We keep getting asked by school clubs, cafés and people who travel for a decent wooden chess set that packs itself away. So: a folding chess box that carries its own 32 men and opens out into the board. I expect 30,000 a year. It should leave our door at about €9, so it can't be fussy to make. We're a small woodware maker with a few presses. We have no moulding machines and I won't pay for moulds. Final fitting is done by hand at a bench, with no time to adjust each box.

Shut, with everything that sticks out, it must go into a 340 x 180 x 55 mm space in our shipping cartons, and it should weigh under 650 g. On the table I want squares of at least 28 mm and a king at least 55 mm tall, so people can read the game from across the table. Every man needs his own place, must stay in it when the box is shaken or carried upside down, and must come out with two fingers.

People will lean a hand on the board, call it 100 N. They'll also press the open board past flat at its edge, or tug the shut box apart, with about 50 N. It mustn't come open in a bag, but a child should open it with one finger: between 2 and 10 N. Count on 5,000 openings, in ordinary rooms, with damp hands and the odd damp school bag.

# The design

**What sets the size**

1. **The men lie down.** A 55 mm king can't stand in a 55 mm box that also has two walls. Lying, his thickness counts instead of his height. Loose men in a bag would take less room, but each man must have his own place.

2. **Two equal trays, with the board on their outside.** The insides are full of men, so the outer faces carry the squares. A single deep box with a thin lid would need a second board leaf. Two trays share both jobs, and most of their pieces are the same.

3. **The men fix the tray.** The king is 62 mm tall plus a 1 mm felt pad; a pawn is 30.5 mm plus 1 mm. Across a tray: 12.5 mm margin + 63 + 10 gap + 31.5 + 12.5 margin = 129.5 mm. Two 9 mm rails make 147.5 mm, and twice that gives a square of 295 mm. Eight men at 33 mm pitch fit along it. Squares of 32 mm take 256 mm and leave a 19.5 mm border.

4. **Depth is 24 mm a tray.** That is a 3 mm panel, 1 mm of backing, and the thickest man at 19.3 mm across. His top lies 0.7 mm under the rim, so even two such men face to face clear each other by 1.4 mm.

**Holding 32 men without a mould**

5. **Die-cut foam.** A moulded tray is ruled out. Elastic loops would mean 960,000 fitted by hand each year. Black EVA foam, 12 mm thick, takes all sixteen pockets in one stroke of a steel-rule die. Each pocket is 0.5 mm a side narrower than the foot, so the foam grips. It reaches 2.4 mm above the king's axis and closes over his widest line; a 10 mm sheet would reach only 0.4 mm. Feet stand 4 to 7 mm proud for the fingers.

6. **One insert for both trays.** All heads point to the hinge, so the second tray is the first turned half round. That saves a die.

**A frame that stays flat**

7. **Pine rails, mitred.** Pine strip is cheap and light, and one 9 x 21 mm section serves all eight rails. Each mitre has two 2.9 x 10 mm beech dowels, because glue on end grain alone is weak.

8. **A 3 mm plywood panel over the whole frame.** Set between the rails, it would leave 18 mm of bare rail along the seam, through the middle of the game. Solid wood would swell across the frame in damp; plywood hardly moves and may be glued all round. Under a 100 N hand it sags about 0.18 x 100 x 129.5² / (6,000 x 3³) = 1.9 mm, taking 6,000 MPa for its stiffness.

**Folding through 180 degrees**

9. **The pins lie on the seam, level with the rims.** Leaves laid on top of the rims would hold the trays 2.6 mm apart. The leaves therefore sit in recesses 1.3 mm deep, the radius of the knuckle. The trays are their own stops: hinge rails meet when open, rims when shut.

10. **Two hinges of quarter-hard stainless strip, 0.6 mm.** Pressing past flat with 50 N at the edge pulls on the pins with 50 x 147.5 / 24 = 307 N, or 154 N a hinge. Each knuckle takes 77 N, 1 mm off the strip's middle: about 330 MPa with the direct pull, against 515 MPa yield. Soft stainless would uncurl. Each screw takes 77 N sideways; I estimate that it bears 150 N in pine.

**A clasp that is strong in a pull and light to a finger**

11. **A swinging hasp over a stud.** A magnet that resists a 50 N tug takes as much to pull apart, far over 10 N. A plain hook would dangle under the board in play. The hasp is pulled along its length but lifted across it, so the two forces are separate.

12. **A spring holds the hasp at both ends of its swing.** The hasp's two cheeks end in cams of 2.3 mm radius, each with two flats 1.7 mm from the pin. A flat spring presses on them. One flat holds the hasp shut; the other holds it back in play, when the case stands on its rims.

13. **Nothing to adjust.** The hasp's window passes over the stud with 0.5 mm to spare and comes to rest 0.35 mm from its flank. Errors in the screw holes of both rails use up that 0.35 mm, so their drilling tolerance has still to be worked out. A tug tries to lift the hasp to the height of its pin, 3.6 mm off the rail. The stud's flank is straight to 4.0 mm and its top is at 5.0 mm, so the hasp stays on.

14. **Brass-plated mild steel, 0.8 mm,** for hasp, clasp plate and catch. It looks like brass for less money. The hasp's two legs, 1.75 mm wide, carry 50 / (2 x 1.75 x 0.8) = 18 MPa in tension; with bending I estimate 100 MPa.

**Making**

- Rails: saw from planed strip, drill for dowels. Hinge recesses run right across the rail, so the router leaves no round corners.
- Panels: saw from plywood and ease the three outer edges; the seam edge stays square.
- Inserts, backings, pads: steel-rule dies; through cuts only.
- Men: maple turned on an automatic lathe. The king then gets two flats that leave a 4 mm cross, the bishop a saw slit, the knight its cheeks, outline and eyes, the rook a hollow top. Half are stained.
- Hinge leaves, clasp plate, hasp, catch: progressive dies, one thickness each. 120,000 leaves a year pay for theirs.
- Spring: blanked flat from tempered strip, with no bends.
- Pins and stud: headed from wire.
- Bought: eight 2 x 12 countersunk wood screws, four 2.2 x 6.4 truss-head screws, one 1.5 mm rivet, 8 mm between its heads once set.

**Assembly**

1. Glue and dowel the rails into two L-shaped halves, close them along the diagonal, glue on the panel.
2. Sand, print the squares, varnish.
3. Mesh the hinge leaves, rivet in their pins, screw the hinges into the recesses.
4. Put the spring into the clasp plate, then the rivet, hasp and pin. Rivet the stud into the catch. Screw both to the outer rails.
5. Glue in backings and inserts, pawn rows toward the hinge.
6. Stick on the pads and press in the men.

**Check against the brief**

- Space of 340 x 180 x 55 mm: met. Shut, it is 295 x 155 x 48 mm over clasp and hinge knuckles.
- Under 650 g: met, about 550 g.
- Squares of 28 mm: met, printed at 32 mm.
- King of 55 mm: met, 62 mm without his pad.
- A place for every man: met, 32 pockets.
- Men stay put, and come out with two fingers: to be tested. A man weighs a few grams, but the foam's grip needs a shake and a drop.
- 100 N hand: to be tested; 1.9 mm sag estimated.
- 50 N past flat and 50 N tug: to be tested; the screws in pine are the least certain link.
- Opening at 2 to 10 N: missed. I estimate 2.1 to 3.4 N at nominal sizes, but clasps with oversize holes and a settled spring may open at 1.2 to 2 N. Before release the spring must be made twice as wide, not thicker; that gives 2 x 1.2 = 2.4 N at the loosest and up to 2 x 3.4 = 6.8 N at nominal sizes, but more in tight clasps. The clasp around it has still to be worked out. Twice the load, on a span of 13.2 mm instead of 7.2, bends the spring's rivet about 3.5 times as hard, so it must be some 2.3 mm thick instead of 1.5, and its head would then run into the clasp plate's wing. So the box must grow deeper as well as wider, and that changes the spring's slant, the hasp's cams and where the hasp rests when swung back. The opening force must then be measured both with oversize holes and settled springs, and with the tightest holes and new springs. The model still has the narrow spring, with its smaller box and thinner rivet.
- Staying shut in a bag: to be tested, with such a loose clasp too.
- 5,000 openings, damp: to be tested. Metal pins, plating and varnish serve it, but the clasp spring is only blackened: it must be oiled or cut from stainless strip. Its fatigue over 10,000 swings, two for each opening, must be calculated too.
- €9: not costed; materials, dies and bench time must be priced before release. Pine, plated steel, shared pieces and a single insert die serve it.

Trade-offs I accept: in play the board rests on its outer rims and the hinge knuckles, which lift the seam by 1.3 mm. That follows from pins at rim level without feet. 
Not accepted, but open: in the clasp plate only 0.4 mm of steel, half its thickness, is left between the pin's hole and the spring's opening. It may bulge or tear in punching, so the bigger box must leave more there.

design.py (build123d, millimetres) builds the pieces and their assembly, and ends with product, the parts list, where each made piece names the folder of its shop programs. Its other words: bodies: what moves as one, the first standing still; joins: how the copies of a body hold; joints: a tree, each at 0 in the pose drawn; after: joints that move first; holds_by: the pair that keeps a setting, or hand, or load; stops: copies that meet at the end of a range; order: each copy with the way it comes from, and how far; show: about six seconds of the product at work; comes_out: pulls right out; bends: pressed aside as the other moves; yearly: how many are made in a year; spec: the ratings, loads, sizes and flows of such a product; tolerances: datums, sizes and fits that matter, by piece.

FILE: design.py
"""Folding chess set: two hinged pine trays, with 32 turned men in foam pockets."""
from math import asin, atan2, cos, degrees, hypot, radians, sin, sqrt

from build123d import *


# Trays
SIDE = 295
TRAY_W, TRAY_H = SIDE / 2, 24
RAIL_T = 9
EASE = 0.4  # chamfer on the trays' outer edges
PANEL_T = 3  # glued over the whole frame, so that the playing face runs to the seam
DOWEL_D, DOWEL_L, DOWEL_HOLE, DOWEL_DEPTH = 2.9, 10, 3, 5.2  # square to each mitre
DOWEL_IN, DOWEL_HEIGHTS = 6.6, (9, 18)  # from the outer faces and the playing face
BACKING_T = 1
INSERT_T = 12
FLOOR = PANEL_T + BACKING_T
INNER_W, INNER_L = TRAY_W - 2 * RAIL_T, SIDE - 2 * RAIL_T
RAIL_SECTION = [(0, PANEL_T), (RAIL_T, PANEL_T), (RAIL_T, TRAY_H), (EASE, TRAY_H), (0, TRAY_H - EASE)]

# Hinges, on countersunk wood screws 2 x 12
HINGE_AT = SIDE / 2 - 70
HINGE_L, LEAF_W, LEAF_T = 18, 7.5, 0.6
HINGE_PIN_D, PIN_PLAY = 1.2, 0.2
PIN_HEAD_D, PIN_HEAD_H = 2, 0.4
HINGE_BORE = HINGE_PIN_D + PIN_PLAY
KNUCKLE_R = HINGE_BORE / 2 + LEAF_T  # also the depth of the recess, so that the pin lies at rim level
KNUCKLE_GAP, CURL = 0.2, 290
KNUCKLES = [(-HINGE_L / 2, -HINGE_L / 4 - KNUCKLE_GAP / 2), (KNUCKLE_GAP / 2, HINGE_L / 4 - KNUCKLE_GAP / 2)]
LEAF_EDGE = KNUCKLE_R + 0.15
LEAF_HOLES = [(x, -4.6) for x in (-5.7, 5.7)]
SCREW_HEAD = 4
SCREW_D, HINGE_SCREW_L, PILOT_D = 2, 12, 1.3
SCREW_HOLE = 3.2  # the heads lie flush: their cones pass the leaf, into a countersink of this size in the rail
RECESS_L = HINGE_L + 2 * PIN_HEAD_H + 0.4

# Clasp. Drops are measured down from the rim, heights out from the rail's face.
TRUSS_HEAD, TRUSS_H = 4.9, 1.3  # truss-head tapping screws No. 2 x 1/4 inch
TRUSS_D, TRUSS_L, TRUSS_HOLE, TRUSS_PILOT, TRUSS_PILOT_L = 2.2, 6.4, 2.3, 1.5, 7
FITTING_L, FITTING_R, PLATE_T = 28, 3, 0.8
FITTING_PITCH, FITTING_DROP = 21, 7  # the screws of clasp plate and catch
BEND_R, ROOT_R = 0.5, 0.5  # inside the bends, and in punched corners
BOX_W, BOX_H, BOX_TOP = 8, 5.8, 0.5  # the middle of the clasp plate is folded to a box for the spring
BOX_END, WING_END = 20.5, 11
WING = [(BOX_W / 2 + 2, -BOX_END, ROOT_R), (FITTING_L / 2, -WING_END, FITTING_R), (FITTING_L / 2, -BOX_TOP, FITTING_R)]
PIVOT_DROP, PIVOT_OUT = 3.5, 3.6
CLASP_PIN_D, CLASP_BORE, RIVET_D, RIVET_H = 1.5, 1.6, 2.4, 0.4

# Catch: a solid stud, riveted flush into its plate
STUD_D, STUD_H, STUD_R, STUD_DROP = 6, 5, 1, 5.5
CATCH_H, TAIL_D, TAIL_HOLE, TAIL_SINK = 10, 2.5, 2.6, 3.5

# Hasp: its cheeks end in cams, each a round with two flats, by which the spring holds it shut or swung back
HASP_W, HASP_T = 14.5, 0.8
CHEEK_IN = BOX_W / 2 + 0.2
CHEEK_OUT = CHEEK_IN + HASP_T
WINDOW_W = 2 * (CHEEK_OUT + BEND_R)
CHEEK_FROM, CHEEK_TO = 3, 11  # the fold, measured from the pin
CAM_R, CAM_FLAT, CAM_ANGLE = 2.3, 1.7, 14
FACE_IN = CAM_FLAT + BEND_R  # from the pin to the two sides of the hasp's face
FACE_OUT = FACE_IN + HASP_T
LIP_ANGLE, LIP_R, LIP_L, LIP_CORNER = 65, 1.2, 5, 2
STUD_PLAY = 0.5  # the window swings so far clear of the stud, so that nothing needs setting
WINDOW_L = sqrt((PIVOT_DROP + STUD_DROP + STUD_D / 2 + STUD_PLAY) ** 2 - FACE_IN ** 2)
# Degrees outward from upright. Shut, the heel of the lip lands on the catch's plate; swung back, the lip lies on the box's end.
HASP_SHUT = -19
HASP_L = (PIVOT_OUT + (FACE_OUT + LIP_R) * cos(radians(HASP_SHUT)) - LIP_R - HASP_T - PLATE_T) / sin(radians(-HASP_SHUT))
LIP_OFFSET = HASP_L * sin(radians(LIP_ANGLE)) - (FACE_OUT + LIP_R) * cos(radians(LIP_ANGLE)) + LIP_R
BOX_CORNER = (BOX_H - PIVOT_OUT, BOX_END - PIVOT_DROP)
HASP_OPEN = 180 - LIP_ANGLE + degrees(asin(LIP_OFFSET / hypot(*BOX_CORNER)) - atan2(*BOX_CORNER))

# Clasp spring: a flat T that slants through the box. Its tail bears on the box's front, its middle on a rivet, its arms on the cams.
SPRING_L, SPRING_T = 18, 0.7
SPRING_TAIL, SPRING_W, SPRING_NECK = 5, 6, 2.5
ARMS_W, ARMS_L = 11, 3.5
SPRING_DROP, SPRING_SLOPE, FULCRUM = 20, 9.4, 6.5  # the tail's place, its slant, and the rivet's distance from it
SPRING_SEAT = Plane((0, -SPRING_DROP, BOX_H - PLATE_T), x_dir=Vector(0, 1, 0).rotate(Axis.X, -SPRING_SLOPE),
                    z_dir=Vector(0, 0, -1).rotate(Axis.X, -SPRING_SLOPE))
RIVET_AT = SPRING_SEAT.from_local_coords((FULCRUM, 0, SPRING_T + CLASP_PIN_D / 2))
RIVET_HOLE = RIVET_AT - SPRING_SEAT.z_dir * (CLASP_BORE - CLASP_PIN_D) / 2  # the spring holds the rivet against the hole's far side
BOX_HOLES = [(-PIVOT_DROP, PIVOT_OUT), (RIVET_HOLE.Y, RIVET_HOLE.Z)]
# The arms leave the box by a port in each side: its width across the plate, and its two upper corners
PORT_W = ARMS_W + 1
PORT = [tuple(SPRING_SEAT.from_local_coords((along, 0, -0.1)))[1:] for along in (SPRING_L - ARMS_L - 0.4, SPRING_L + 0.2)]

# Men: turned outlines from the foot up, as (radius, height, rounding of that corner)
COVE = 0.6
ROYAL_FOOT = [(9.6, 0, 0.6), (9.6, 3.9, 1), (8.5, 4.8, COVE), (9.7, 6, 1.2), (9.5, 8.8, 2.5)]
PROFILE = {
    "King": [*ROYAL_FOOT, (7.9, 11, 3), (7.3, 16.5, 14), (4.4, 24, 14), (4.2, 29, COVE), (8.2, 29.4, 1), (8.2, 31.6, 1),
             (6.6, 32.5, COVE), (6.5, 33.9, 1), (4.6, 35.3, COVE), (6.2, 36.5, 1), (6.2, 38.2, 1), (5, 39.2, 1),
             (6.3, 43, 10), (8.8, 46.6, 2.5), (7.6, 49.3, 1), (6.3, 50, COVE), (6.2, 51.6, 1), (4.4, 52.4, COVE),
             (4.4, 54.6, COVE), (6.4, 54.6, 0.6), (6.4, 58, 0.6), (4.4, 58, COVE), (4.4, 62, 1.8)],
    "Queen": [*ROYAL_FOOT, (7.6, 11.8, 3), (7.2, 14.8, 6), (4.4, 22, 20), (4.3, 29.6, COVE), (7.8, 30, 1.3),
              (7.8, 32.6, 1.3), (6.5, 33.5, COVE), (6.4, 35, 1), (4.6, 36.4, COVE), (6.3, 37.5, 1), (6.3, 39.3, 1),
              (5, 40.3, 1), (6.3, 43.5, 8), (8.4, 46.3, 2.5), (8, 49.2, 1.2), (5.6, 49.6, COVE), (4.8, 51.6, 2),
              (2.7, 52.8, COVE), (3.4, 54, 1.2), (3, 57, 2.4)],
    "Bishop": [(9, 0, 0.6), (9, 3.1, 1), (7.9, 4, COVE), (9.1, 5.2, 1.3), (8.8, 8, 3), (6.4, 11, 4), (5.6, 14.2, 8),
               (3.6, 19, 8), (3.4, 21.5, COVE), (6.5, 22, 1.2), (6.5, 24, 0.9), (5.3, 25, COVE), (6.5, 26, 0.8),
               (6.5, 27.6, 1), (5.2, 28.4, COVE), (6.6, 30.5, 4), (6.7, 35.5, 11), (3.2, 41.5, 7), (2.5, 44.2, COVE),
               (3.5, 45.3, 1.8), (3.5, 49.5, 3.3)],
    "Knight": [(9, 0, 0.6), (9, 2.5, 1), (7.8, 3.5, COVE), (9, 4.6, 1.3), (8.8, 7.4, 2.5), (5.7, 9.6, COVE),
               (7.4, 11, 1.2), (7.4, 12.8, 1.2), (6.3, 13.7, COVE), (8.6, 16, 4), (9.3, 31, 12), (7.6, 35.5, 5), (3.5, 39, 4)],
    "Rook": [(9, 0, 0.6), (9, 4.2, 1), (7.9, 5.1, COVE), (9.1, 6.3, 1.3), (8.7, 9.5, 2.5), (6.9, 11, COVE), (6.9, 12.4, 2),
             (4.6, 16.5, 10), (4.1, 20.7, COVE), (5.6, 21.5, 1), (5.7, 23, COVE), (6.9, 24.3, 1.8), (6.9, 26.7, 1.2),
             (5.8, 27.7, COVE), (7, 28.7, 0.9), (7, 35.5, 0.6)],
    "Pawn": [(8.2, 0, 1), (8.2, 3.9, 1.6), (6.9, 4.9, COVE), (8, 6.2, 1.6), (7.6, 9.6, 3), (5.4, 11, COVE), (5.4, 12.8, 2),
             (3.3, 15, COVE), (6.2, 16, 1.6), (6.2, 19.6, 2.6), (4.1, 21.3, COVE), (5.9, 23.2, 4), (5.9, 30.5, 5.6)],
}
HEIGHT = {man: rows[-1][1] for man, rows in PROFILE.items()}
FOOT_R = {man: rows[0][0] for man, rows in PROFILE.items()}
CROSS_FROM = 52.8
CROSS_T = 4
SLIT_W, SLIT_ANGLE, SLIT_ROOT = 0.8, 25, (3, 34.5)
HOLLOW_D, HOLLOW_H = 10, 2  # in the rook's top
# The knight's cheek (half thickness, height), and the cuts of its outline (forward, height)
CHEEK = [(11, 13, 0), (4.8, 18, 5), (2.8, 40, 0)]
MANE = [(-9, 14, 0), (-7.8, 20, 20), (-7, 35, 9), (-0.5, 40, 0)]
THROAT = [(10, 15.5, 0), (4.6, 23.7, 1.1), (2.2, 23.7, 1.1), (2.2, 26, 1.1), (10, 26, 0)]  # round corners
BROW = [(10, 35.2, 0), (2.4, 35.6, 1.1), (2.4, 40, 0)]  # round corner
EYE_AT, EYE_D, EYE_DEPTH = (-2, 32.5), 3, 0.4
EYE_FACE = CHEEK[1][0] + (CHEEK[2][0] - CHEEK[1][0]) * (EYE_AT[1] - CHEEK[1][1]) / (CHEEK[2][1] - CHEEK[1][1])
PAD_T = 1
PAD_D = {"Large pad": 18, "Middle pad": 16.5, "Small pad": 14}
PAD_OF = {"King": "Large pad", "Queen": "Large pad", "Bishop": "Middle pad", "Knight": "Middle pad",
          "Rook": "Middle pad", "Pawn": "Small pad"}

# Pockets: half outlines above the foot, as (half width, height); they squeeze each foot, stem, collar and head
PITCH, PAWN_ROW, BACK_ROW = 33, 52, 125  # the rows are measured from the seam to the feet
SQUEEZE = 0.5  # on each side of a foot
POCKET_R = 1.5
POCKET = {
    "King": [(7.2, 12), (6.6, 17), (4.2, 25), (7.6, 29), (7.6, 33), (5.6, 39), (7.6, 45), (7.6, 49), (6, 57), (3.8, 61.5)],
    "Queen": [(7.1, 12), (6.5, 15), (4, 25), (7.2, 29.5), (7.2, 33.5), (5.6, 40), (7.6, 45.5), (7.6, 49.5), (3.2, 54), (2.4, 56.5)],
    "Bishop": [(5.6, 12), (3.8, 19), (5.9, 22), (5.9, 36), (3, 43), (3, 49)],
    "Knight": [(6.8, 11.5), (8, 16), (8.9, 30), (8, 36), (3, 39.5)],
    "Mane": [(6.8, 11.5), (7.7, 16), (6.9, 31), (6, 36), (2, 39.5)],
    "Rook": [(6.3, 12), (4.2, 19), (6.4, 24), (6.4, 35)],
    "Pawn": [(4.6, 14), (5.6, 17), (5.3, 27.5), (2.5, 30)],
}
FOOT_H = 8.5
FILES = [(3.5 - k) * PITCH for k in range(8)]
# One tray's men: (man, row, place along the hinge, roll about its own axis)
LAYOUT = [(man, BACK_ROW, y, roll) for (man, roll), y in zip(
    [("King", 0), ("Queen", 0), ("Bishop", 90), ("Bishop", 150), ("Knight", 180), ("Knight", 0), ("Rook", 0), ("Rook", 0)], FILES)]
LAYOUT += [("Pawn", PAWN_ROW, y, 0) for y in FILES]


def rounded(rows):
    """An open line through (x, y, radius) rows, rounded at the inner ones."""
    return FilletPolyline([row[:2] for row in rows], radius=[row[2] for row in rows[1:-1]])


def dowel_holes(length):
    """The mouths of a rail's dowel holes, facing out of its mitres."""
    return [Plane((end * (length / 2 - DOWEL_IN), DOWEL_IN, z), z_dir=(end, 1, 0)) for end in (-1, 1) for z in DOWEL_HEIGHTS]


def make_rail(length):
    """A mitred rail along X: its outer face lies on y = 0."""
    with BuildPart() as rail:
        with BuildSketch(Plane.YZ):
            Polygon(*RAIL_SECTION, align=None)
        extrude(amount=length / 2, both=True)
        for end in (-1, 1):
            split(bisect_by=Plane((end * length / 2, 0, 0), z_dir=(-end, -1, 0)))
        with Locations(dowel_holes(length)):
            Hole(DOWEL_HOLE / 2, DOWEL_DEPTH)
    return rail.part


def make_end_rail():
    return make_rail(TRAY_W)


def make_hinge_rail():
    with BuildPart() as rail:
        add(make_rail(SIDE))
        for x in (-HINGE_AT, HINGE_AT):
            with Locations((x, RAIL_T / 2, TRAY_H)):
                Box(RECESS_L, RAIL_T, 2 * KNUCKLE_R, mode=Mode.SUBTRACT)
            with Locations([(x + along, -across, TRAY_H - KNUCKLE_R) for along, across in LEAF_HOLES]):
                CounterSinkHole(PILOT_D / 2, SCREW_HOLE / 2, HINGE_SCREW_L, 90)
    return rail.part


def make_clasp_rail():
    with BuildPart() as rail:
        add(make_rail(SIDE))
        with Locations(Plane.XZ), Locations((0, TRAY_H - FITTING_DROP)), GridLocations(FITTING_PITCH, 0, 2, 1):
            Hole(TRUSS_PILOT / 2, TRUSS_PILOT_L)
    return rail.part


def make_dowel():
    with BuildPart() as dowel:
        Cylinder(DOWEL_D / 2, DOWEL_L)
    return dowel.part


def make_panel():
    """Half of the playing face; its squares are printed on afterwards, from the square edge at the seam."""
    with BuildPart() as panel:
        with BuildSketch():
            Rectangle(TRAY_W, SIDE)
        extrude(amount=PANEL_T)
        chamfer(panel.edges().group_by(Axis.Z)[0].sort_by(Axis.X)[1:], EASE)
    return panel.part


def make_backing():
    with BuildPart() as backing:
        with BuildSketch():
            Rectangle(INNER_W, INNER_L)
        extrude(amount=BACKING_T)
    return backing.part


def pocket_outline(man, row, y, roll):
    """The corners of one pocket, about the middle of the insert."""
    foot = [(FOOT_R[man] - SQUEEZE, -PAD_T + SQUEEZE), (FOOT_R[man] - SQUEEZE, FOOT_H)]
    front, back = foot + POCKET[man], foot + POCKET["Mane" if man == "Knight" else man]
    if roll == 180:
        front, back = back, front
    x = row - TRAY_W / 2
    return [(x - h, y + w) for w, h in front] + [(x - h, y - w) for w, h in reversed(back)]


def make_insert():
    with BuildPart() as insert:
        with BuildSketch():
            Rectangle(INNER_W, INNER_L)
        extrude(amount=INSERT_T)
        with BuildSketch() as pockets:
            for place in LAYOUT:
                Polygon(*pocket_outline(*place), align=None)
        extrude([face.fillet_2d(POCKET_R, face.vertices()) for face in pockets.faces()], INSERT_T, dir=(0, 0, 1), mode=Mode.SUBTRACT)
    return insert.part


def make_curl(x0, x1, radius, thickness, angle):
    """A strip's end from x0 to x1, rolled up from y = 0 to that outer radius."""
    with BuildPart() as curl:
        with BuildSketch(Plane.XZ), Locations((x0, 0)):
            Rectangle(x1 - x0, thickness, align=Align.MIN)
        revolve(axis=Axis((0, 0, radius), (1, 0, 0)), revolution_arc=angle)
    return curl.part


def make_hinge_leaf():
    with BuildPart() as leaf:
        with BuildSketch():
            with Locations((0, -LEAF_EDGE)):
                Rectangle(HINGE_L, LEAF_W - LEAF_EDGE, align=(Align.CENTER, Align.MAX))
            for x0, x1 in KNUCKLES:
                with Locations((x0, 0)):
                    Rectangle(x1 - x0, LEAF_EDGE, align=(Align.MIN, Align.MAX))
        extrude(amount=LEAF_T)
        with Locations([(x, y, LEAF_T) for x, y in LEAF_HOLES]):
            CounterSinkHole(SCREW_HOLE / 2, SCREW_HEAD / 2, counter_sink_angle=90)
        for x0, x1 in KNUCKLES:
            add(make_curl(x0, x1, KNUCKLE_R, LEAF_T, CURL))
    return leaf.part


def make_pin(d, length, head_d, head_h):
    """Headed at one end, and riveted over at the other once it is in."""
    with BuildPart() as pin:
        Cylinder(d / 2, length)
        with Locations([(0, 0, end * (length + head_h) / 2) for end in (-1, 1)]):
            Cylinder(head_d / 2, head_h)
    return pin.part


def make_hinge_pin():
    return make_pin(HINGE_PIN_D, HINGE_L, PIN_HEAD_D, PIN_HEAD_H)


def make_clasp_pin():
    return make_pin(CLASP_PIN_D, 2 * CHEEK_OUT, RIVET_D, RIVET_H)


def both_sides(rows):
    """An outline that is symmetric about x = 0, from its right half."""
    return [*rows, *((-x, *rest) for x, *rest in reversed(rows))]


def rounded_face(rows):
    """A face through (x, y, radius) rows, rounded at each."""
    with BuildSketch(mode=Mode.PRIVATE) as face:
        with BuildLine():
            FilletPolyline([row[:2] for row in rows], radius=[row[2] for row in rows], close=True)
        make_face()
    return face.sketch


def make_clasp_plate():
    """A hat section with two wings; the rim lies on y = 0."""
    side, inner, outer = BOX_W / 2, BEND_R, BEND_R + PLATE_T
    with BuildPart() as plate:
        with BuildSketch(Plane.XZ):
            add(rounded_face(both_sides([(FITTING_L, 0, 0), (FITTING_L, PLATE_T, 0), (side, PLATE_T, inner), (side, BOX_H, outer)])))
            add(rounded_face(both_sides([(FITTING_L, -1, 0), (FITTING_L, 0, 0), (side - PLATE_T, 0, outer),
                                         (side - PLATE_T, BOX_H - PLATE_T, inner)])), mode=Mode.SUBTRACT)
        extrude(amount=BOX_END)
        with BuildSketch():
            add(rounded_face(both_sides(WING)))
            with Locations((0, -FITTING_DROP)), GridLocations(FITTING_PITCH, 0, 2, 1):
                Circle(TRUSS_HOLE / 2, mode=Mode.SUBTRACT)
        extrude(amount=BOX_H, mode=Mode.INTERSECT)
        (low, _), (high, _) = PORT
        with BuildSketch(), Locations((0, (low + high) / 2)):
            RectangleRounded(PORT_W, high - low, ROOT_R)
        extrude(amount=outer, mode=Mode.SUBTRACT)
        with BuildSketch(Plane.YZ):
            add(rounded_face([(low, 0, 0), *((y, z, ROOT_R) for y, z in PORT), (high, 0, 0)]))
            with Locations(BOX_HOLES):
                Circle(CLASP_BORE / 2)
        extrude(amount=side, both=True, mode=Mode.SUBTRACT)
    return plate.part


def spring_outline():
    """As (along, across, rounding), from the tail; it tapers, so that it bends evenly."""
    neck = SPRING_L - ARMS_L
    half = [(SPRING_TAIL / 2, 0), (SPRING_W / 2, FULCRUM), (SPRING_NECK / 2, neck), (ARMS_W / 2, neck), (ARMS_W / 2, SPRING_L)]
    return [(along, across, ROOT_R) for across, along in both_sides(half)]


def make_clasp_spring():
    """Drawn free: the cams bend its arms back by 0.5 when the hasp is shut, and by 1 as it swings."""
    with BuildPart() as spring:
        extrude(rounded_face(spring_outline()), SPRING_T, dir=(0, 0, 1))
    return spring.part


def make_catch():
    with BuildPart() as catch:
        with BuildSketch():
            RectangleRounded(FITTING_L, CATCH_H, FITTING_R)
            with GridLocations(FITTING_PITCH, 0, 2, 1):
                Circle(TRUSS_HOLE / 2, mode=Mode.SUBTRACT)
        extrude(amount=PLATE_T)
        with Locations(Plane((0, FITTING_DROP - STUD_DROP, 0), z_dir=(0, 0, -1))):
            CounterSinkHole(TAIL_HOLE / 2, TAIL_SINK / 2, counter_sink_angle=90)
    return catch.part


def make_catch_stud():
    """It stands higher than the pin, so that a pull on the trays can't lift the hasp off it."""
    with BuildPart() as stud:
        with BuildSketch(Plane.XZ):
            add(rounded_face([(0, 0, 0), (TAIL_SINK / 2, 0, 0), (TAIL_D / 2, (TAIL_SINK - TAIL_D) / 2, 0), (TAIL_D / 2, PLATE_T, 0),
                              (STUD_D / 2, PLATE_T, 0), (STUD_D / 2, STUD_H, STUD_R), (0, STUD_H, 0)]))
        revolve()
    return stud.part


def cheek_outline():
    """A cheek of the hasp about its pin; the fold lies along y = -CAM_FLAT."""
    with BuildSketch(mode=Mode.PRIVATE) as cheek:
        Circle(CAM_R)
        Rectangle(CHEEK_TO, 2 * CAM_R, align=(Align.MAX, Align.CENTER))
        for angle in (CAM_ANGLE, 180):
            with Locations(Rot(0, 0, angle) * Pos(0, CAM_FLAT)):
                Rectangle(3 * CHEEK_TO, CHEEK_TO, align=(Align.CENTER, Align.MIN), mode=Mode.SUBTRACT)
        fillet(cheek.vertices().sort_by_distance((-CHEEK_TO, -CAM_FLAT, 0))[1:], ROOT_R)
    return cheek.sketch

def make_hasp():
    """A U with a lip for the finger on its bar, and a cheek folded from each side of its window."""
    with BuildPart() as hasp:
        with BuildSketch() as flat:
            with Locations((0, -CHEEK_FROM)):
                Rectangle(HASP_W, HASP_L - CHEEK_FROM, align=(Align.CENTER, Align.MAX))
            Rectangle(WINDOW_W, WINDOW_L, align=(Align.CENTER, Align.MAX), mode=Mode.SUBTRACT)
            _, window, ends = flat.vertices().group_by(Axis.Y)
            fillet([*window, *(v for v in ends if abs(v.X) > WINDOW_W / 2 + ROOT_R)], ROOT_R)
        extrude(amount=HASP_T)
        revolve(hasp.faces().sort_by(Axis.Y)[0], Axis((0, -HASP_L, -LIP_R), (1, 0, 0)), LIP_ANGLE)
        lip = Axis((0, 0, 0), Vector(0, 1, 0).rotate(Axis.X, LIP_ANGLE))
        extrude(hasp.faces().filter_by(lip)[0], LIP_L)
        fillet(hasp.faces().filter_by(lip)[0].edges().sort_by(SortBy.LENGTH)[:2], LIP_CORNER)
        with BuildPart(mode=Mode.PRIVATE) as cheek:
            with BuildSketch(Plane.YZ.offset(CHEEK_IN)), Locations((0, FACE_OUT)):
                add(cheek_outline())
                Circle(CLASP_BORE / 2, mode=Mode.SUBTRACT)
            extrude(amount=HASP_T)
            with BuildSketch(Plane.YZ.offset(WINDOW_W / 2)), Locations((-CHEEK_TO, 0)):
                Rectangle(CHEEK_TO - CHEEK_FROM, HASP_T, align=Align.MIN)
            revolve(axis=Axis((WINDOW_W / 2, 0, HASP_T + BEND_R), (0, 1, 0)), revolution_arc=90)
        add(cheek.part)
        mirror(cheek.part, Plane.YZ)
    return hasp.part


def make_rivet():
    """A solid rivet as set, right through the box."""
    head, high = 0.875 * CLASP_PIN_D, 0.6 * CLASP_PIN_D
    with BuildPart() as rivet:
        with BuildSketch(Plane.XZ):
            add(rounded_face([(0, high, 0), (head, high, high - 0.1), (head, 0, 0), (CLASP_PIN_D / 2, 0, 0), (CLASP_PIN_D / 2, -BOX_W, 0),
                              (head, -BOX_W, 0), (head, -BOX_W - high, high - 0.1), (0, -BOX_W - high, 0)]))
        revolve()
    return rivet.part


def make_screw(d, length, *head):
    """A cross-recessed screw; its head's outline is given as (radius, height, rounding)."""
    top = head[-1][1]
    with BuildPart() as screw:
        with BuildSketch(Plane.XZ):
            with BuildLine():
                rounded([(0, -length, 0), (0.1, -length, 0), (d / 2, 1.2 * d - length, 0), *head, (0, top, 0)])
                Line((0, top), (0, -length))
            make_face()
        revolve()
        for plane in (Plane.XZ, Plane.YZ):
            with BuildSketch(plane), Locations((0, top)):
                Trapezoid(d, 0.8, 55, rotation=180, align=(Align.CENTER, Align.MIN))
            extrude(amount=0.22, both=True, mode=Mode.SUBTRACT)
    return screw.part


def turned_outline(man):
    return rounded([(0, 0, 0), *PROFILE[man], (0, HEIGHT[man], 0)])


def make_turned(man):
    with BuildPart() as turned:
        with BuildSketch(Plane.XZ):
            with BuildLine():
                turned_outline(man)
                Line((0, HEIGHT[man]), (0, 0))
            make_face()
        revolve()
    return turned.part


def make_king():
    with BuildPart() as king:
        add(make_turned("King"))
        with Locations((0, 0, CROSS_FROM)), GridLocations(0, CROSS_T + FOOT_R["King"], 1, 2):
            Box(2 * FOOT_R["King"], FOOT_R["King"], HEIGHT["King"], align=(Align.CENTER, Align.CENTER, Align.MIN), mode=Mode.SUBTRACT)
    return king.part


def make_queen():
    return make_turned("Queen")


def make_bishop():
    with BuildPart() as bishop:
        add(make_turned("Bishop"))
        with BuildSketch(Plane.XZ), Locations(SLIT_ROOT):
            Rectangle(SLIT_W, FOOT_R["Bishop"], rotation=-SLIT_ANGLE, align=(Align.CENTER, Align.MIN))
        extrude(amount=FOOT_R["Bishop"], both=True, mode=Mode.SUBTRACT)
    return bishop.part


def make_knight():
    """It faces +X."""
    out = 2 * FOOT_R["Knight"]
    with BuildPart() as knight:
        add(make_turned("Knight"))
        for plane, rows, side in ((Plane.YZ, CHEEK, 1), (Plane.YZ.rotated((0, 0, 180)), CHEEK, 1),
                                  (Plane.XZ, MANE, -1), (Plane.XZ, THROAT, 1), (Plane.XZ, BROW, 1)):
            with BuildSketch(plane):
                with BuildLine():
                    rounded(rows)
                    Polyline(rows[-1][:2], (side * out, rows[-1][1]), (side * out, rows[0][1]), rows[0][:2])
                make_face()
            extrude(amount=out, both=True, mode=Mode.SUBTRACT)
        with Locations([Plane((EYE_AT[0], side * EYE_FACE, EYE_AT[1]), z_dir=(0, side, 0)) for side in (-1, 1)]):
            Cylinder(EYE_D / 2, 2 * EYE_DEPTH, mode=Mode.SUBTRACT)
    return knight.part


def make_rook():
    with BuildPart() as rook:
        add(make_turned("Rook"))
        with Locations((0, 0, HEIGHT["Rook"])):
            Hole(HOLLOW_D / 2, HOLLOW_H)
    return rook.part


def make_pawn():
    return make_turned("Pawn")


def make_pad(name):
    with BuildPart() as pad:
        with BuildSketch():
            Circle(PAD_D[name] / 2)
        extrude(amount=PAD_T)
    return pad.part


# Places. The pale tray lies at +X; the dark tray is the same, turned half round.
DARK, PALE = Rot(0, 0, 180), Rot(0, 0, 0)
TRAYS = {"Dark": DARK, "Pale": PALE}
MIDDLE = Pos(TRAY_W / 2, 0, 0)
END_RAILS = [tray * MIDDLE * Rot(0, 0, turn) * Pos(0, -SIDE / 2, 0) for tray in (DARK, PALE) for turn in (0, 180)]
LEAVES = [Pos(0, y, TRAY_H - KNUCKLE_R) * tray * Rot(0, 0, 90) for y in (-HINGE_AT, HINGE_AT) for tray in (DARK, PALE)]
FRONT = Plane((TRAY_W, 0, TRAY_H), x_dir=(0, 1, 0), z_dir=(1, 0, 0)).location  # a clasp rail's outer face, at the rim
PIVOT = DARK * FRONT * Pos(0, -PIVOT_DROP, PIVOT_OUT)


def seats(tray, *men):
    """Where those men lie in that tray: on the backing, heads toward the hinge."""
    return [tray * Plane((row, y, FLOOR + FOOT_R[man]), x_dir=(0, 1, 0), z_dir=(-1, 0, 0)).location * Rot(0, 0, roll)
            for man, row, y, roll in LAYOUT if man in men]


def pad_seats(name):
    return [seat * Pos(0, 0, -PAD_T) for tray in (DARK, PALE) for seat in seats(tray, *(m for m in PAD_OF if PAD_OF[m] == name))]


if __name__ == "__main__":
    hinge_rail, clasp_rail, end_rail = make_hinge_rail(), make_clasp_rail(), make_end_rail()
    dowel, panel, backing, insert = make_dowel(), make_panel(), make_backing(), make_insert()
    leaf, hinge_pin = make_hinge_leaf(), make_hinge_pin()
    hinge_screw = make_screw(SCREW_D, HINGE_SCREW_L, (SCREW_D / 2, (SCREW_D - SCREW_HEAD) / 2, 0), (SCREW_HEAD / 2, 0, 0))
    clasp_screw = make_screw(TRUSS_D, TRUSS_L, (TRUSS_D / 2, 0, 0), (TRUSS_HEAD / 2, 0, 0), (TRUSS_HEAD / 2, 0.3, 0), (1.4, TRUSS_H, 3))
    king, queen, bishop, knight, rook, pawn = make_king(), make_queen(), make_bishop(), make_knight(), make_rook(), make_pawn()
    large_pad, middle_pad, small_pad = map(make_pad, PAD_D)
    both = (DARK, PALE)
    assembly = Compound(children=[
        *[tray * MIDDLE * panel for tray in both],  # Panel
        *[tray * Rot(0, 0, -90) * hinge_rail for tray in both],  # Hinge rail
        *[tray * Pos(TRAY_W, 0, 0) * Rot(0, 0, 90) * clasp_rail for tray in both],  # Clasp rail
        *[place * end_rail for place in END_RAILS],  # End rail
        *[place * mouth.location * dowel for place in END_RAILS for mouth in dowel_holes(TRAY_W)],  # Dowel
        *[tray * MIDDLE * Pos(0, 0, PANEL_T) * backing for tray in both],  # Backing
        *[tray * MIDDLE * Pos(0, 0, FLOOR) * insert for tray in both],  # Insert
        *[place * leaf for place in LEAVES],  # Hinge leaf
        *[Pos(0, y, TRAY_H) * Rot(90, 0, 0) * hinge_pin for y in (-HINGE_AT, HINGE_AT)],  # Hinge pin
        *[place * Pos(x, y, LEAF_T) * hinge_screw for place in LEAVES for x, y in LEAF_HOLES],  # Hinge screw
        DARK * FRONT * make_clasp_plate(),  # Clasp plate-1
        DARK * FRONT * SPRING_SEAT.location * make_clasp_spring(),  # Clasp spring-1
        DARK * FRONT * Pos(RIVET_AT) * Rot(0, 90, 0) * Pos(0, 0, BOX_W / 2) * make_rivet(),  # Spring rivet-1
        PIVOT * Rot(0, 90, 0) * make_clasp_pin(),  # Clasp pin-1
        PIVOT * Rot(180 + HASP_OPEN, 0, 0) * Pos(0, 0, -FACE_OUT) * make_hasp(),  # Hasp-1
        PALE * FRONT * Pos(0, -FITTING_DROP, 0) * make_catch(),  # Catch-1
        PALE * FRONT * Pos(0, -STUD_DROP, 0) * make_catch_stud(),  # Catch stud-1
        *[tray * FRONT * Pos(side * FITTING_PITCH / 2, -FITTING_DROP, PLATE_T) * clasp_screw for tray in both for side in (-1, 1)],  # Clasp screw
        *[seat * king for seat in seats(DARK, "King")],  # Dark king
        *[seat * queen for seat in seats(DARK, "Queen")],  # Dark queen
        *[seat * bishop for seat in seats(DARK, "Bishop")],  # Dark bishop
        *[seat * knight for seat in seats(DARK, "Knight")],  # Dark knight
        *[seat * rook for seat in seats(DARK, "Rook")],  # Dark rook
        *[seat * pawn for seat in seats(DARK, "Pawn")],  # Dark pawn
        *[seat * king for seat in seats(PALE, "King")],  # Pale king
        *[seat * queen for seat in seats(PALE, "Queen")],  # Pale queen
        *[seat * bishop for seat in seats(PALE, "Bishop")],  # Pale bishop
        *[seat * knight for seat in seats(PALE, "Knight")],  # Pale knight
        *[seat * rook for seat in seats(PALE, "Rook")],  # Pale rook
        *[seat * pawn for seat in seats(PALE, "Pawn")],  # Pale pawn
        *[seat * large_pad for seat in pad_seats("Large pad")],  # Large pad
        *[seat * middle_pad for seat in pad_seats("Middle pad")],  # Middle pad
        *[seat * small_pad for seat in pad_seats("Small pad")],  # Small pad
    ])


def copies(name, *numbers):
    return [f"{name}-{n}" for n in numbers]


def list_men():
    """Each man's copy, with its pad, its tray and the insert that holds it."""
    used = []
    for n, colour in enumerate(TRAYS, 1):
        for man, *_ in LAYOUT:
            names = f"{colour} {man.lower()}", PAD_OF[man]
            used += names
            yield *(f"{name}-{used.count(name)}" for name in names), f"{colour.lower()} tray", f"Insert-{n}"


MEN = list(list_men())
KINGS = [man for man, *_ in MEN if "king" in man]
UP = [0, 0, 1]
LIFT = 30
HAND = 50  # newtons, pulling the latched case open or pressing it past flat
FELT = "#4a2c2c felt"


def tray_copies(n):
    return [*(f"{name}-{n}" for name in ("Panel", "Hinge rail", "Clasp rail", "Backing", "Insert")),
            *copies("End rail", 2 * n - 1, 2 * n), *copies("Dowel", *range(8 * n - 7, 8 * n + 1)),
            *copies("Hinge leaf", n, n + 2), *copies("Hinge screw", 2 * n - 1, 2 * n, 2 * n + 3, 2 * n + 4),
            *copies("Clasp screw", 2 * n - 1, 2 * n)]


def corners(n):
    """A tray's four corners in turn, as (long rail, end rail, dowels)."""
    return [(f"{rail} rail-{n}", f"End rail-{2 * n - 1 + k // 2}", copies("Dowel", 8 * n - 7 + 2 * k, 8 * n - 6 + 2 * k))
            for k, rail in enumerate(("Hinge", "Clasp", "Clasp", "Hinge"))]


def tray_joins(n):
    glued = [f"Hinge rail-{n}", f"Clasp rail-{n}", *copies("End rail", 2 * n - 1, 2 * n), f"Backing-{n}"]
    return [*([rail, end, "glue"] for rail, end, _ in corners(n)),
            *([dowel, wood, "glue"] for *rails, dowels in corners(n) for dowel in dowels for wood in rails),
            *([f"Panel-{n}", other, "glue"] for other in glued), [f"Insert-{n}", f"Backing-{n}", "glue"]]


def tray_steps(n, name):
    """Two L-shaped halves are closed along a diagonal, and the panel is glued over them."""
    (hinge, near, first), (clasp, _, second), (_, far, third), (_, _, fourth) = corners(n)

    def put(what, x, y):
        return {"put": what, "from": [x * (-1) ** n, y * (-1) ** n, 0], "travel": 15}

    return [{"group": f"half of {name}", "steps": [{"put": [clasp]}, put(third, -1, 1), put([far], -1, 1)]},
            {"group": name, "steps": [{"put": [hinge]}, put(first, 1, -1), put([near], 1, -1), put(second + fourth, 1, 1),
                                      put([f"@half of {name}"], 1, 1), {"put": [f"Panel-{n}"], "from": [0, 0, -1], "travel": LIFT}]}]


def hinge_steps(n):
    return [{"put": [f"Hinge leaf-{2 * n - 1}"]},
            {"put": [f"Hinge leaf-{2 * n}"], "from": [1, 0, 0], "travel": 10},
            {"put": [f"Hinge pin-{n}"], "from": [0, -1, 0], "travel": LIFT}]


def made(name, material, finish, **more):
    return {name: {"folder": name.lower().replace(" ", "_"), "material": material, "finish": finish, **more}}


product = {
    "name": "Folding chess set",
    "yearly": 30000,
    "pieces": {
        # Each tray is varnished whole, after it is glued and sanded; its rails and panel list the coat one by one
        **made("Hinge rail", "pine", "pine"), **made("Clasp rail", "pine", "pine"), **made("End rail", "pine", "pine"),
        **made("Dowel", "beech", "beech"), **made("Panel", "plywood", "maple"),
        **made("Backing", "foam", "#111111 foam"), **made("Insert", "foam", "#111111 foam"),
        **made("Hinge leaf", "stainless steel 304", "stainless steel"),  # the strip is quarter-hard, 515 MPa yield
        **made("Hinge pin", "cold-heading steel C10C", "nickel", set=True),
        **made("Clasp plate", "steel DC01", "brass"), **made("Hasp", "steel DC01", "brass"), **made("Catch", "steel DC01", "brass"),
        **made("Clasp pin", "brass C260", "brass", set=True), **made("Catch stud", "brass C260", "brass", set=True),
        **made("Clasp spring", "spring steel", "blackened steel", flexible=True),
        **{f"{colour} {man.lower()}": {"folder": man.lower(), "material": "maple", "finish": finish}
           for colour, finish in (("Dark", "walnut"), ("Pale", "maple")) for man in PROFILE},
        **made("Large pad", "felt", FELT), **made("Middle pad", "felt", FELT), **made("Small pad", "felt", FELT),
        "Hinge screw": {"bought": f"WOOD {SCREW_D}x{HINGE_SCREW_L}", "finish": "nickel"},
        "Clasp screw": {"bought": f"truss-head tapping screw {TRUSS_D} x {TRUSS_L}", "finish": "nickel", "material": "steel", "grams": 0.25,
                        "threads": [{"male": True, "d": TRUSS_D, "pitch": -0.8, "from": [0, 0, 0], "to": [0, 0, -TRUSS_L]}]},
        "Spring rivet": {"bought": f"RIVET {CLASP_PIN_D}x{BOX_W}", "finish": "brass"},
    },
    "bodies": {
        "dark tray": [*tray_copies(1), *copies("Hinge pin", 1, 2), "Clasp plate-1", "Clasp spring-1", "Spring rivet-1"],
        "pale tray": [*tray_copies(2), "Catch-1", "Catch stud-1"],
        "hasp": ["Hasp-1", "Clasp pin-1"],
        **{man: [man, pad] for man, pad, *_ in MEN},
    },
    "joins": [*tray_joins(1), *tray_joins(2), *([man, pad, "glue"] for man, pad, *_ in MEN),
              # Each hinge pin is captive between its heads, and free to turn in both leaves
              ["Hinge pin-1", "Hinge leaf-1", "stake"], ["Hinge pin-2", "Hinge leaf-3", "stake"],
              ["Clasp pin-1", "Hasp-1", "stake"], ["Catch stud-1", "Catch-1", "stake"]],
    "joints": [
        {"name": "fold", "type": "hinge", "on": "dark tray", "moves": "pale tray", "at": [0, 0, TRAY_H], "axis": [0, -1, 0],
         "range": [0, 180], "holds_by": "hand"},
        # The hasp swings with the case open too, where no catch stops it; this is its range on the shut case
        {"name": "latch", "type": "hinge", "on": "dark tray", "moves": "hasp", "at": list(PIVOT.position), "axis": [0, 1, 0],
         "range": [0, HASP_OPEN - HASP_SHUT], "after": {"fold": 180}, "holds_by": ["Clasp spring-1", "Hasp-1"]},
        *({"name": f"take {man}", "type": "slide", "on": tray, "moves": man, "at": [0, 0, FLOOR], "axis": UP, "range": [0, LIFT],
           "comes_out": True, "holds_by": [man, insert]} for man, _, tray, insert in MEN),
    ],
    "stops": [{"joint": "fold", "at": 0, "between": ["Hinge rail-1", "Hinge rail-2"]},
              {"joint": "fold", "at": 180, "between": ["Clasp rail-1", "Clasp rail-2"]},
              {"joint": "latch", "at": 0, "between": ["Hasp-1", "Clasp plate-1"]},
              {"joint": "latch", "at": HASP_OPEN - HASP_SHUT, "between": ["Hasp-1", "Catch-1"]}],
    "bends": [["Clasp spring-1", "Hasp-1"]],
    "order": [
        *tray_steps(1, "dark tray"), {"put": ["@dark tray"]},
        *tray_steps(2, "pale tray"), {"put": ["@pale tray"], "from": [1, 0, 0], "travel": LIFT},
        {"group": "near hinge", "steps": hinge_steps(1)}, {"put": ["@near hinge"], "from": UP, "travel": LIFT},
        {"group": "far hinge", "steps": hinge_steps(2)}, {"put": ["@far hinge"], "from": UP, "travel": LIFT},
        {"put": copies("Hinge screw", *range(1, 9)), "from": UP, "travel": LIFT},
        {"group": "clasp", "steps": [{"put": ["Clasp plate-1"]}, {"put": ["Clasp spring-1"], "from": [1, 0, 0], "travel": 10},
                                     {"put": ["Spring rivet-1"], "from": [0, -1, 0], "travel": LIFT},
                                     {"put": ["Hasp-1"], "from": [-1, 0, 0], "travel": 10},
                                     {"put": ["Clasp pin-1"], "from": [0, -1, 0], "travel": LIFT}]},
        {"put": ["@clasp"], "from": [-1, 0, 0], "travel": LIFT},
        {"put": copies("Clasp screw", 1, 2), "from": [-1, 0, 0], "travel": LIFT},
        {"group": "catch", "steps": [{"put": ["Catch-1"]}, {"put": ["Catch stud-1"], "from": [1, 0, 0], "travel": 10}]},
        {"put": ["@catch"], "from": [1, 0, 0], "travel": LIFT},
        {"put": copies("Clasp screw", 3, 4), "from": [1, 0, 0], "travel": LIFT},
        {"put": copies("Backing", 1, 2), "from": UP, "travel": LIFT},
        {"put": copies("Insert", 1, 2), "from": UP, "travel": LIFT},
        *(step for man, pad, tray, _ in MEN for step in (
            {"group": f"padded {man}", "steps": [{"put": [man]}, {"put": [pad], "from": [1 if tray == "pale tray" else -1, 0, 0], "travel": 5}]},
            {"put": [f"@padded {man}"], "from": UP, "travel": LIFT})),
    ],
    "show": [{"move": {f"take {man}": LIFT for man in KINGS}, "seconds": 1},
             {"move": {f"take {man}": 0 for man in KINGS}, "seconds": 1},
             {"move": {"fold": 180}, "seconds": 1.5}, {"move": {"latch": HASP_OPEN - HASP_SHUT}, "seconds": 0.8},
             {"move": {"latch": 0}, "seconds": 0.6}, {"move": {"fold": 0}, "seconds": 1.3}],
    # The holes for pin and rivet are placed from the inside of the box's front, on which the spring's tail bears
    "tolerances": {"Clasp plate": {
        "datums": [[0, -BOX_END / 2, BOX_H - PLATE_T], [0, -BOX_TOP, BOX_H - PLATE_T / 2], [BOX_W / 2, -BOX_END / 2, PIVOT_OUT]],
        "features": [{"at": [side * (BOX_W - PLATE_T) / 2, y, z], "size": "H11", "position": 0.1}
                     for y, z in BOX_HOLES for side in (-1, 1)]}},
    "spec": {"size": [None, SIDE, None], "grams": 550, "loads": [{"joint": "fold", "newtons": HAND}]},
}
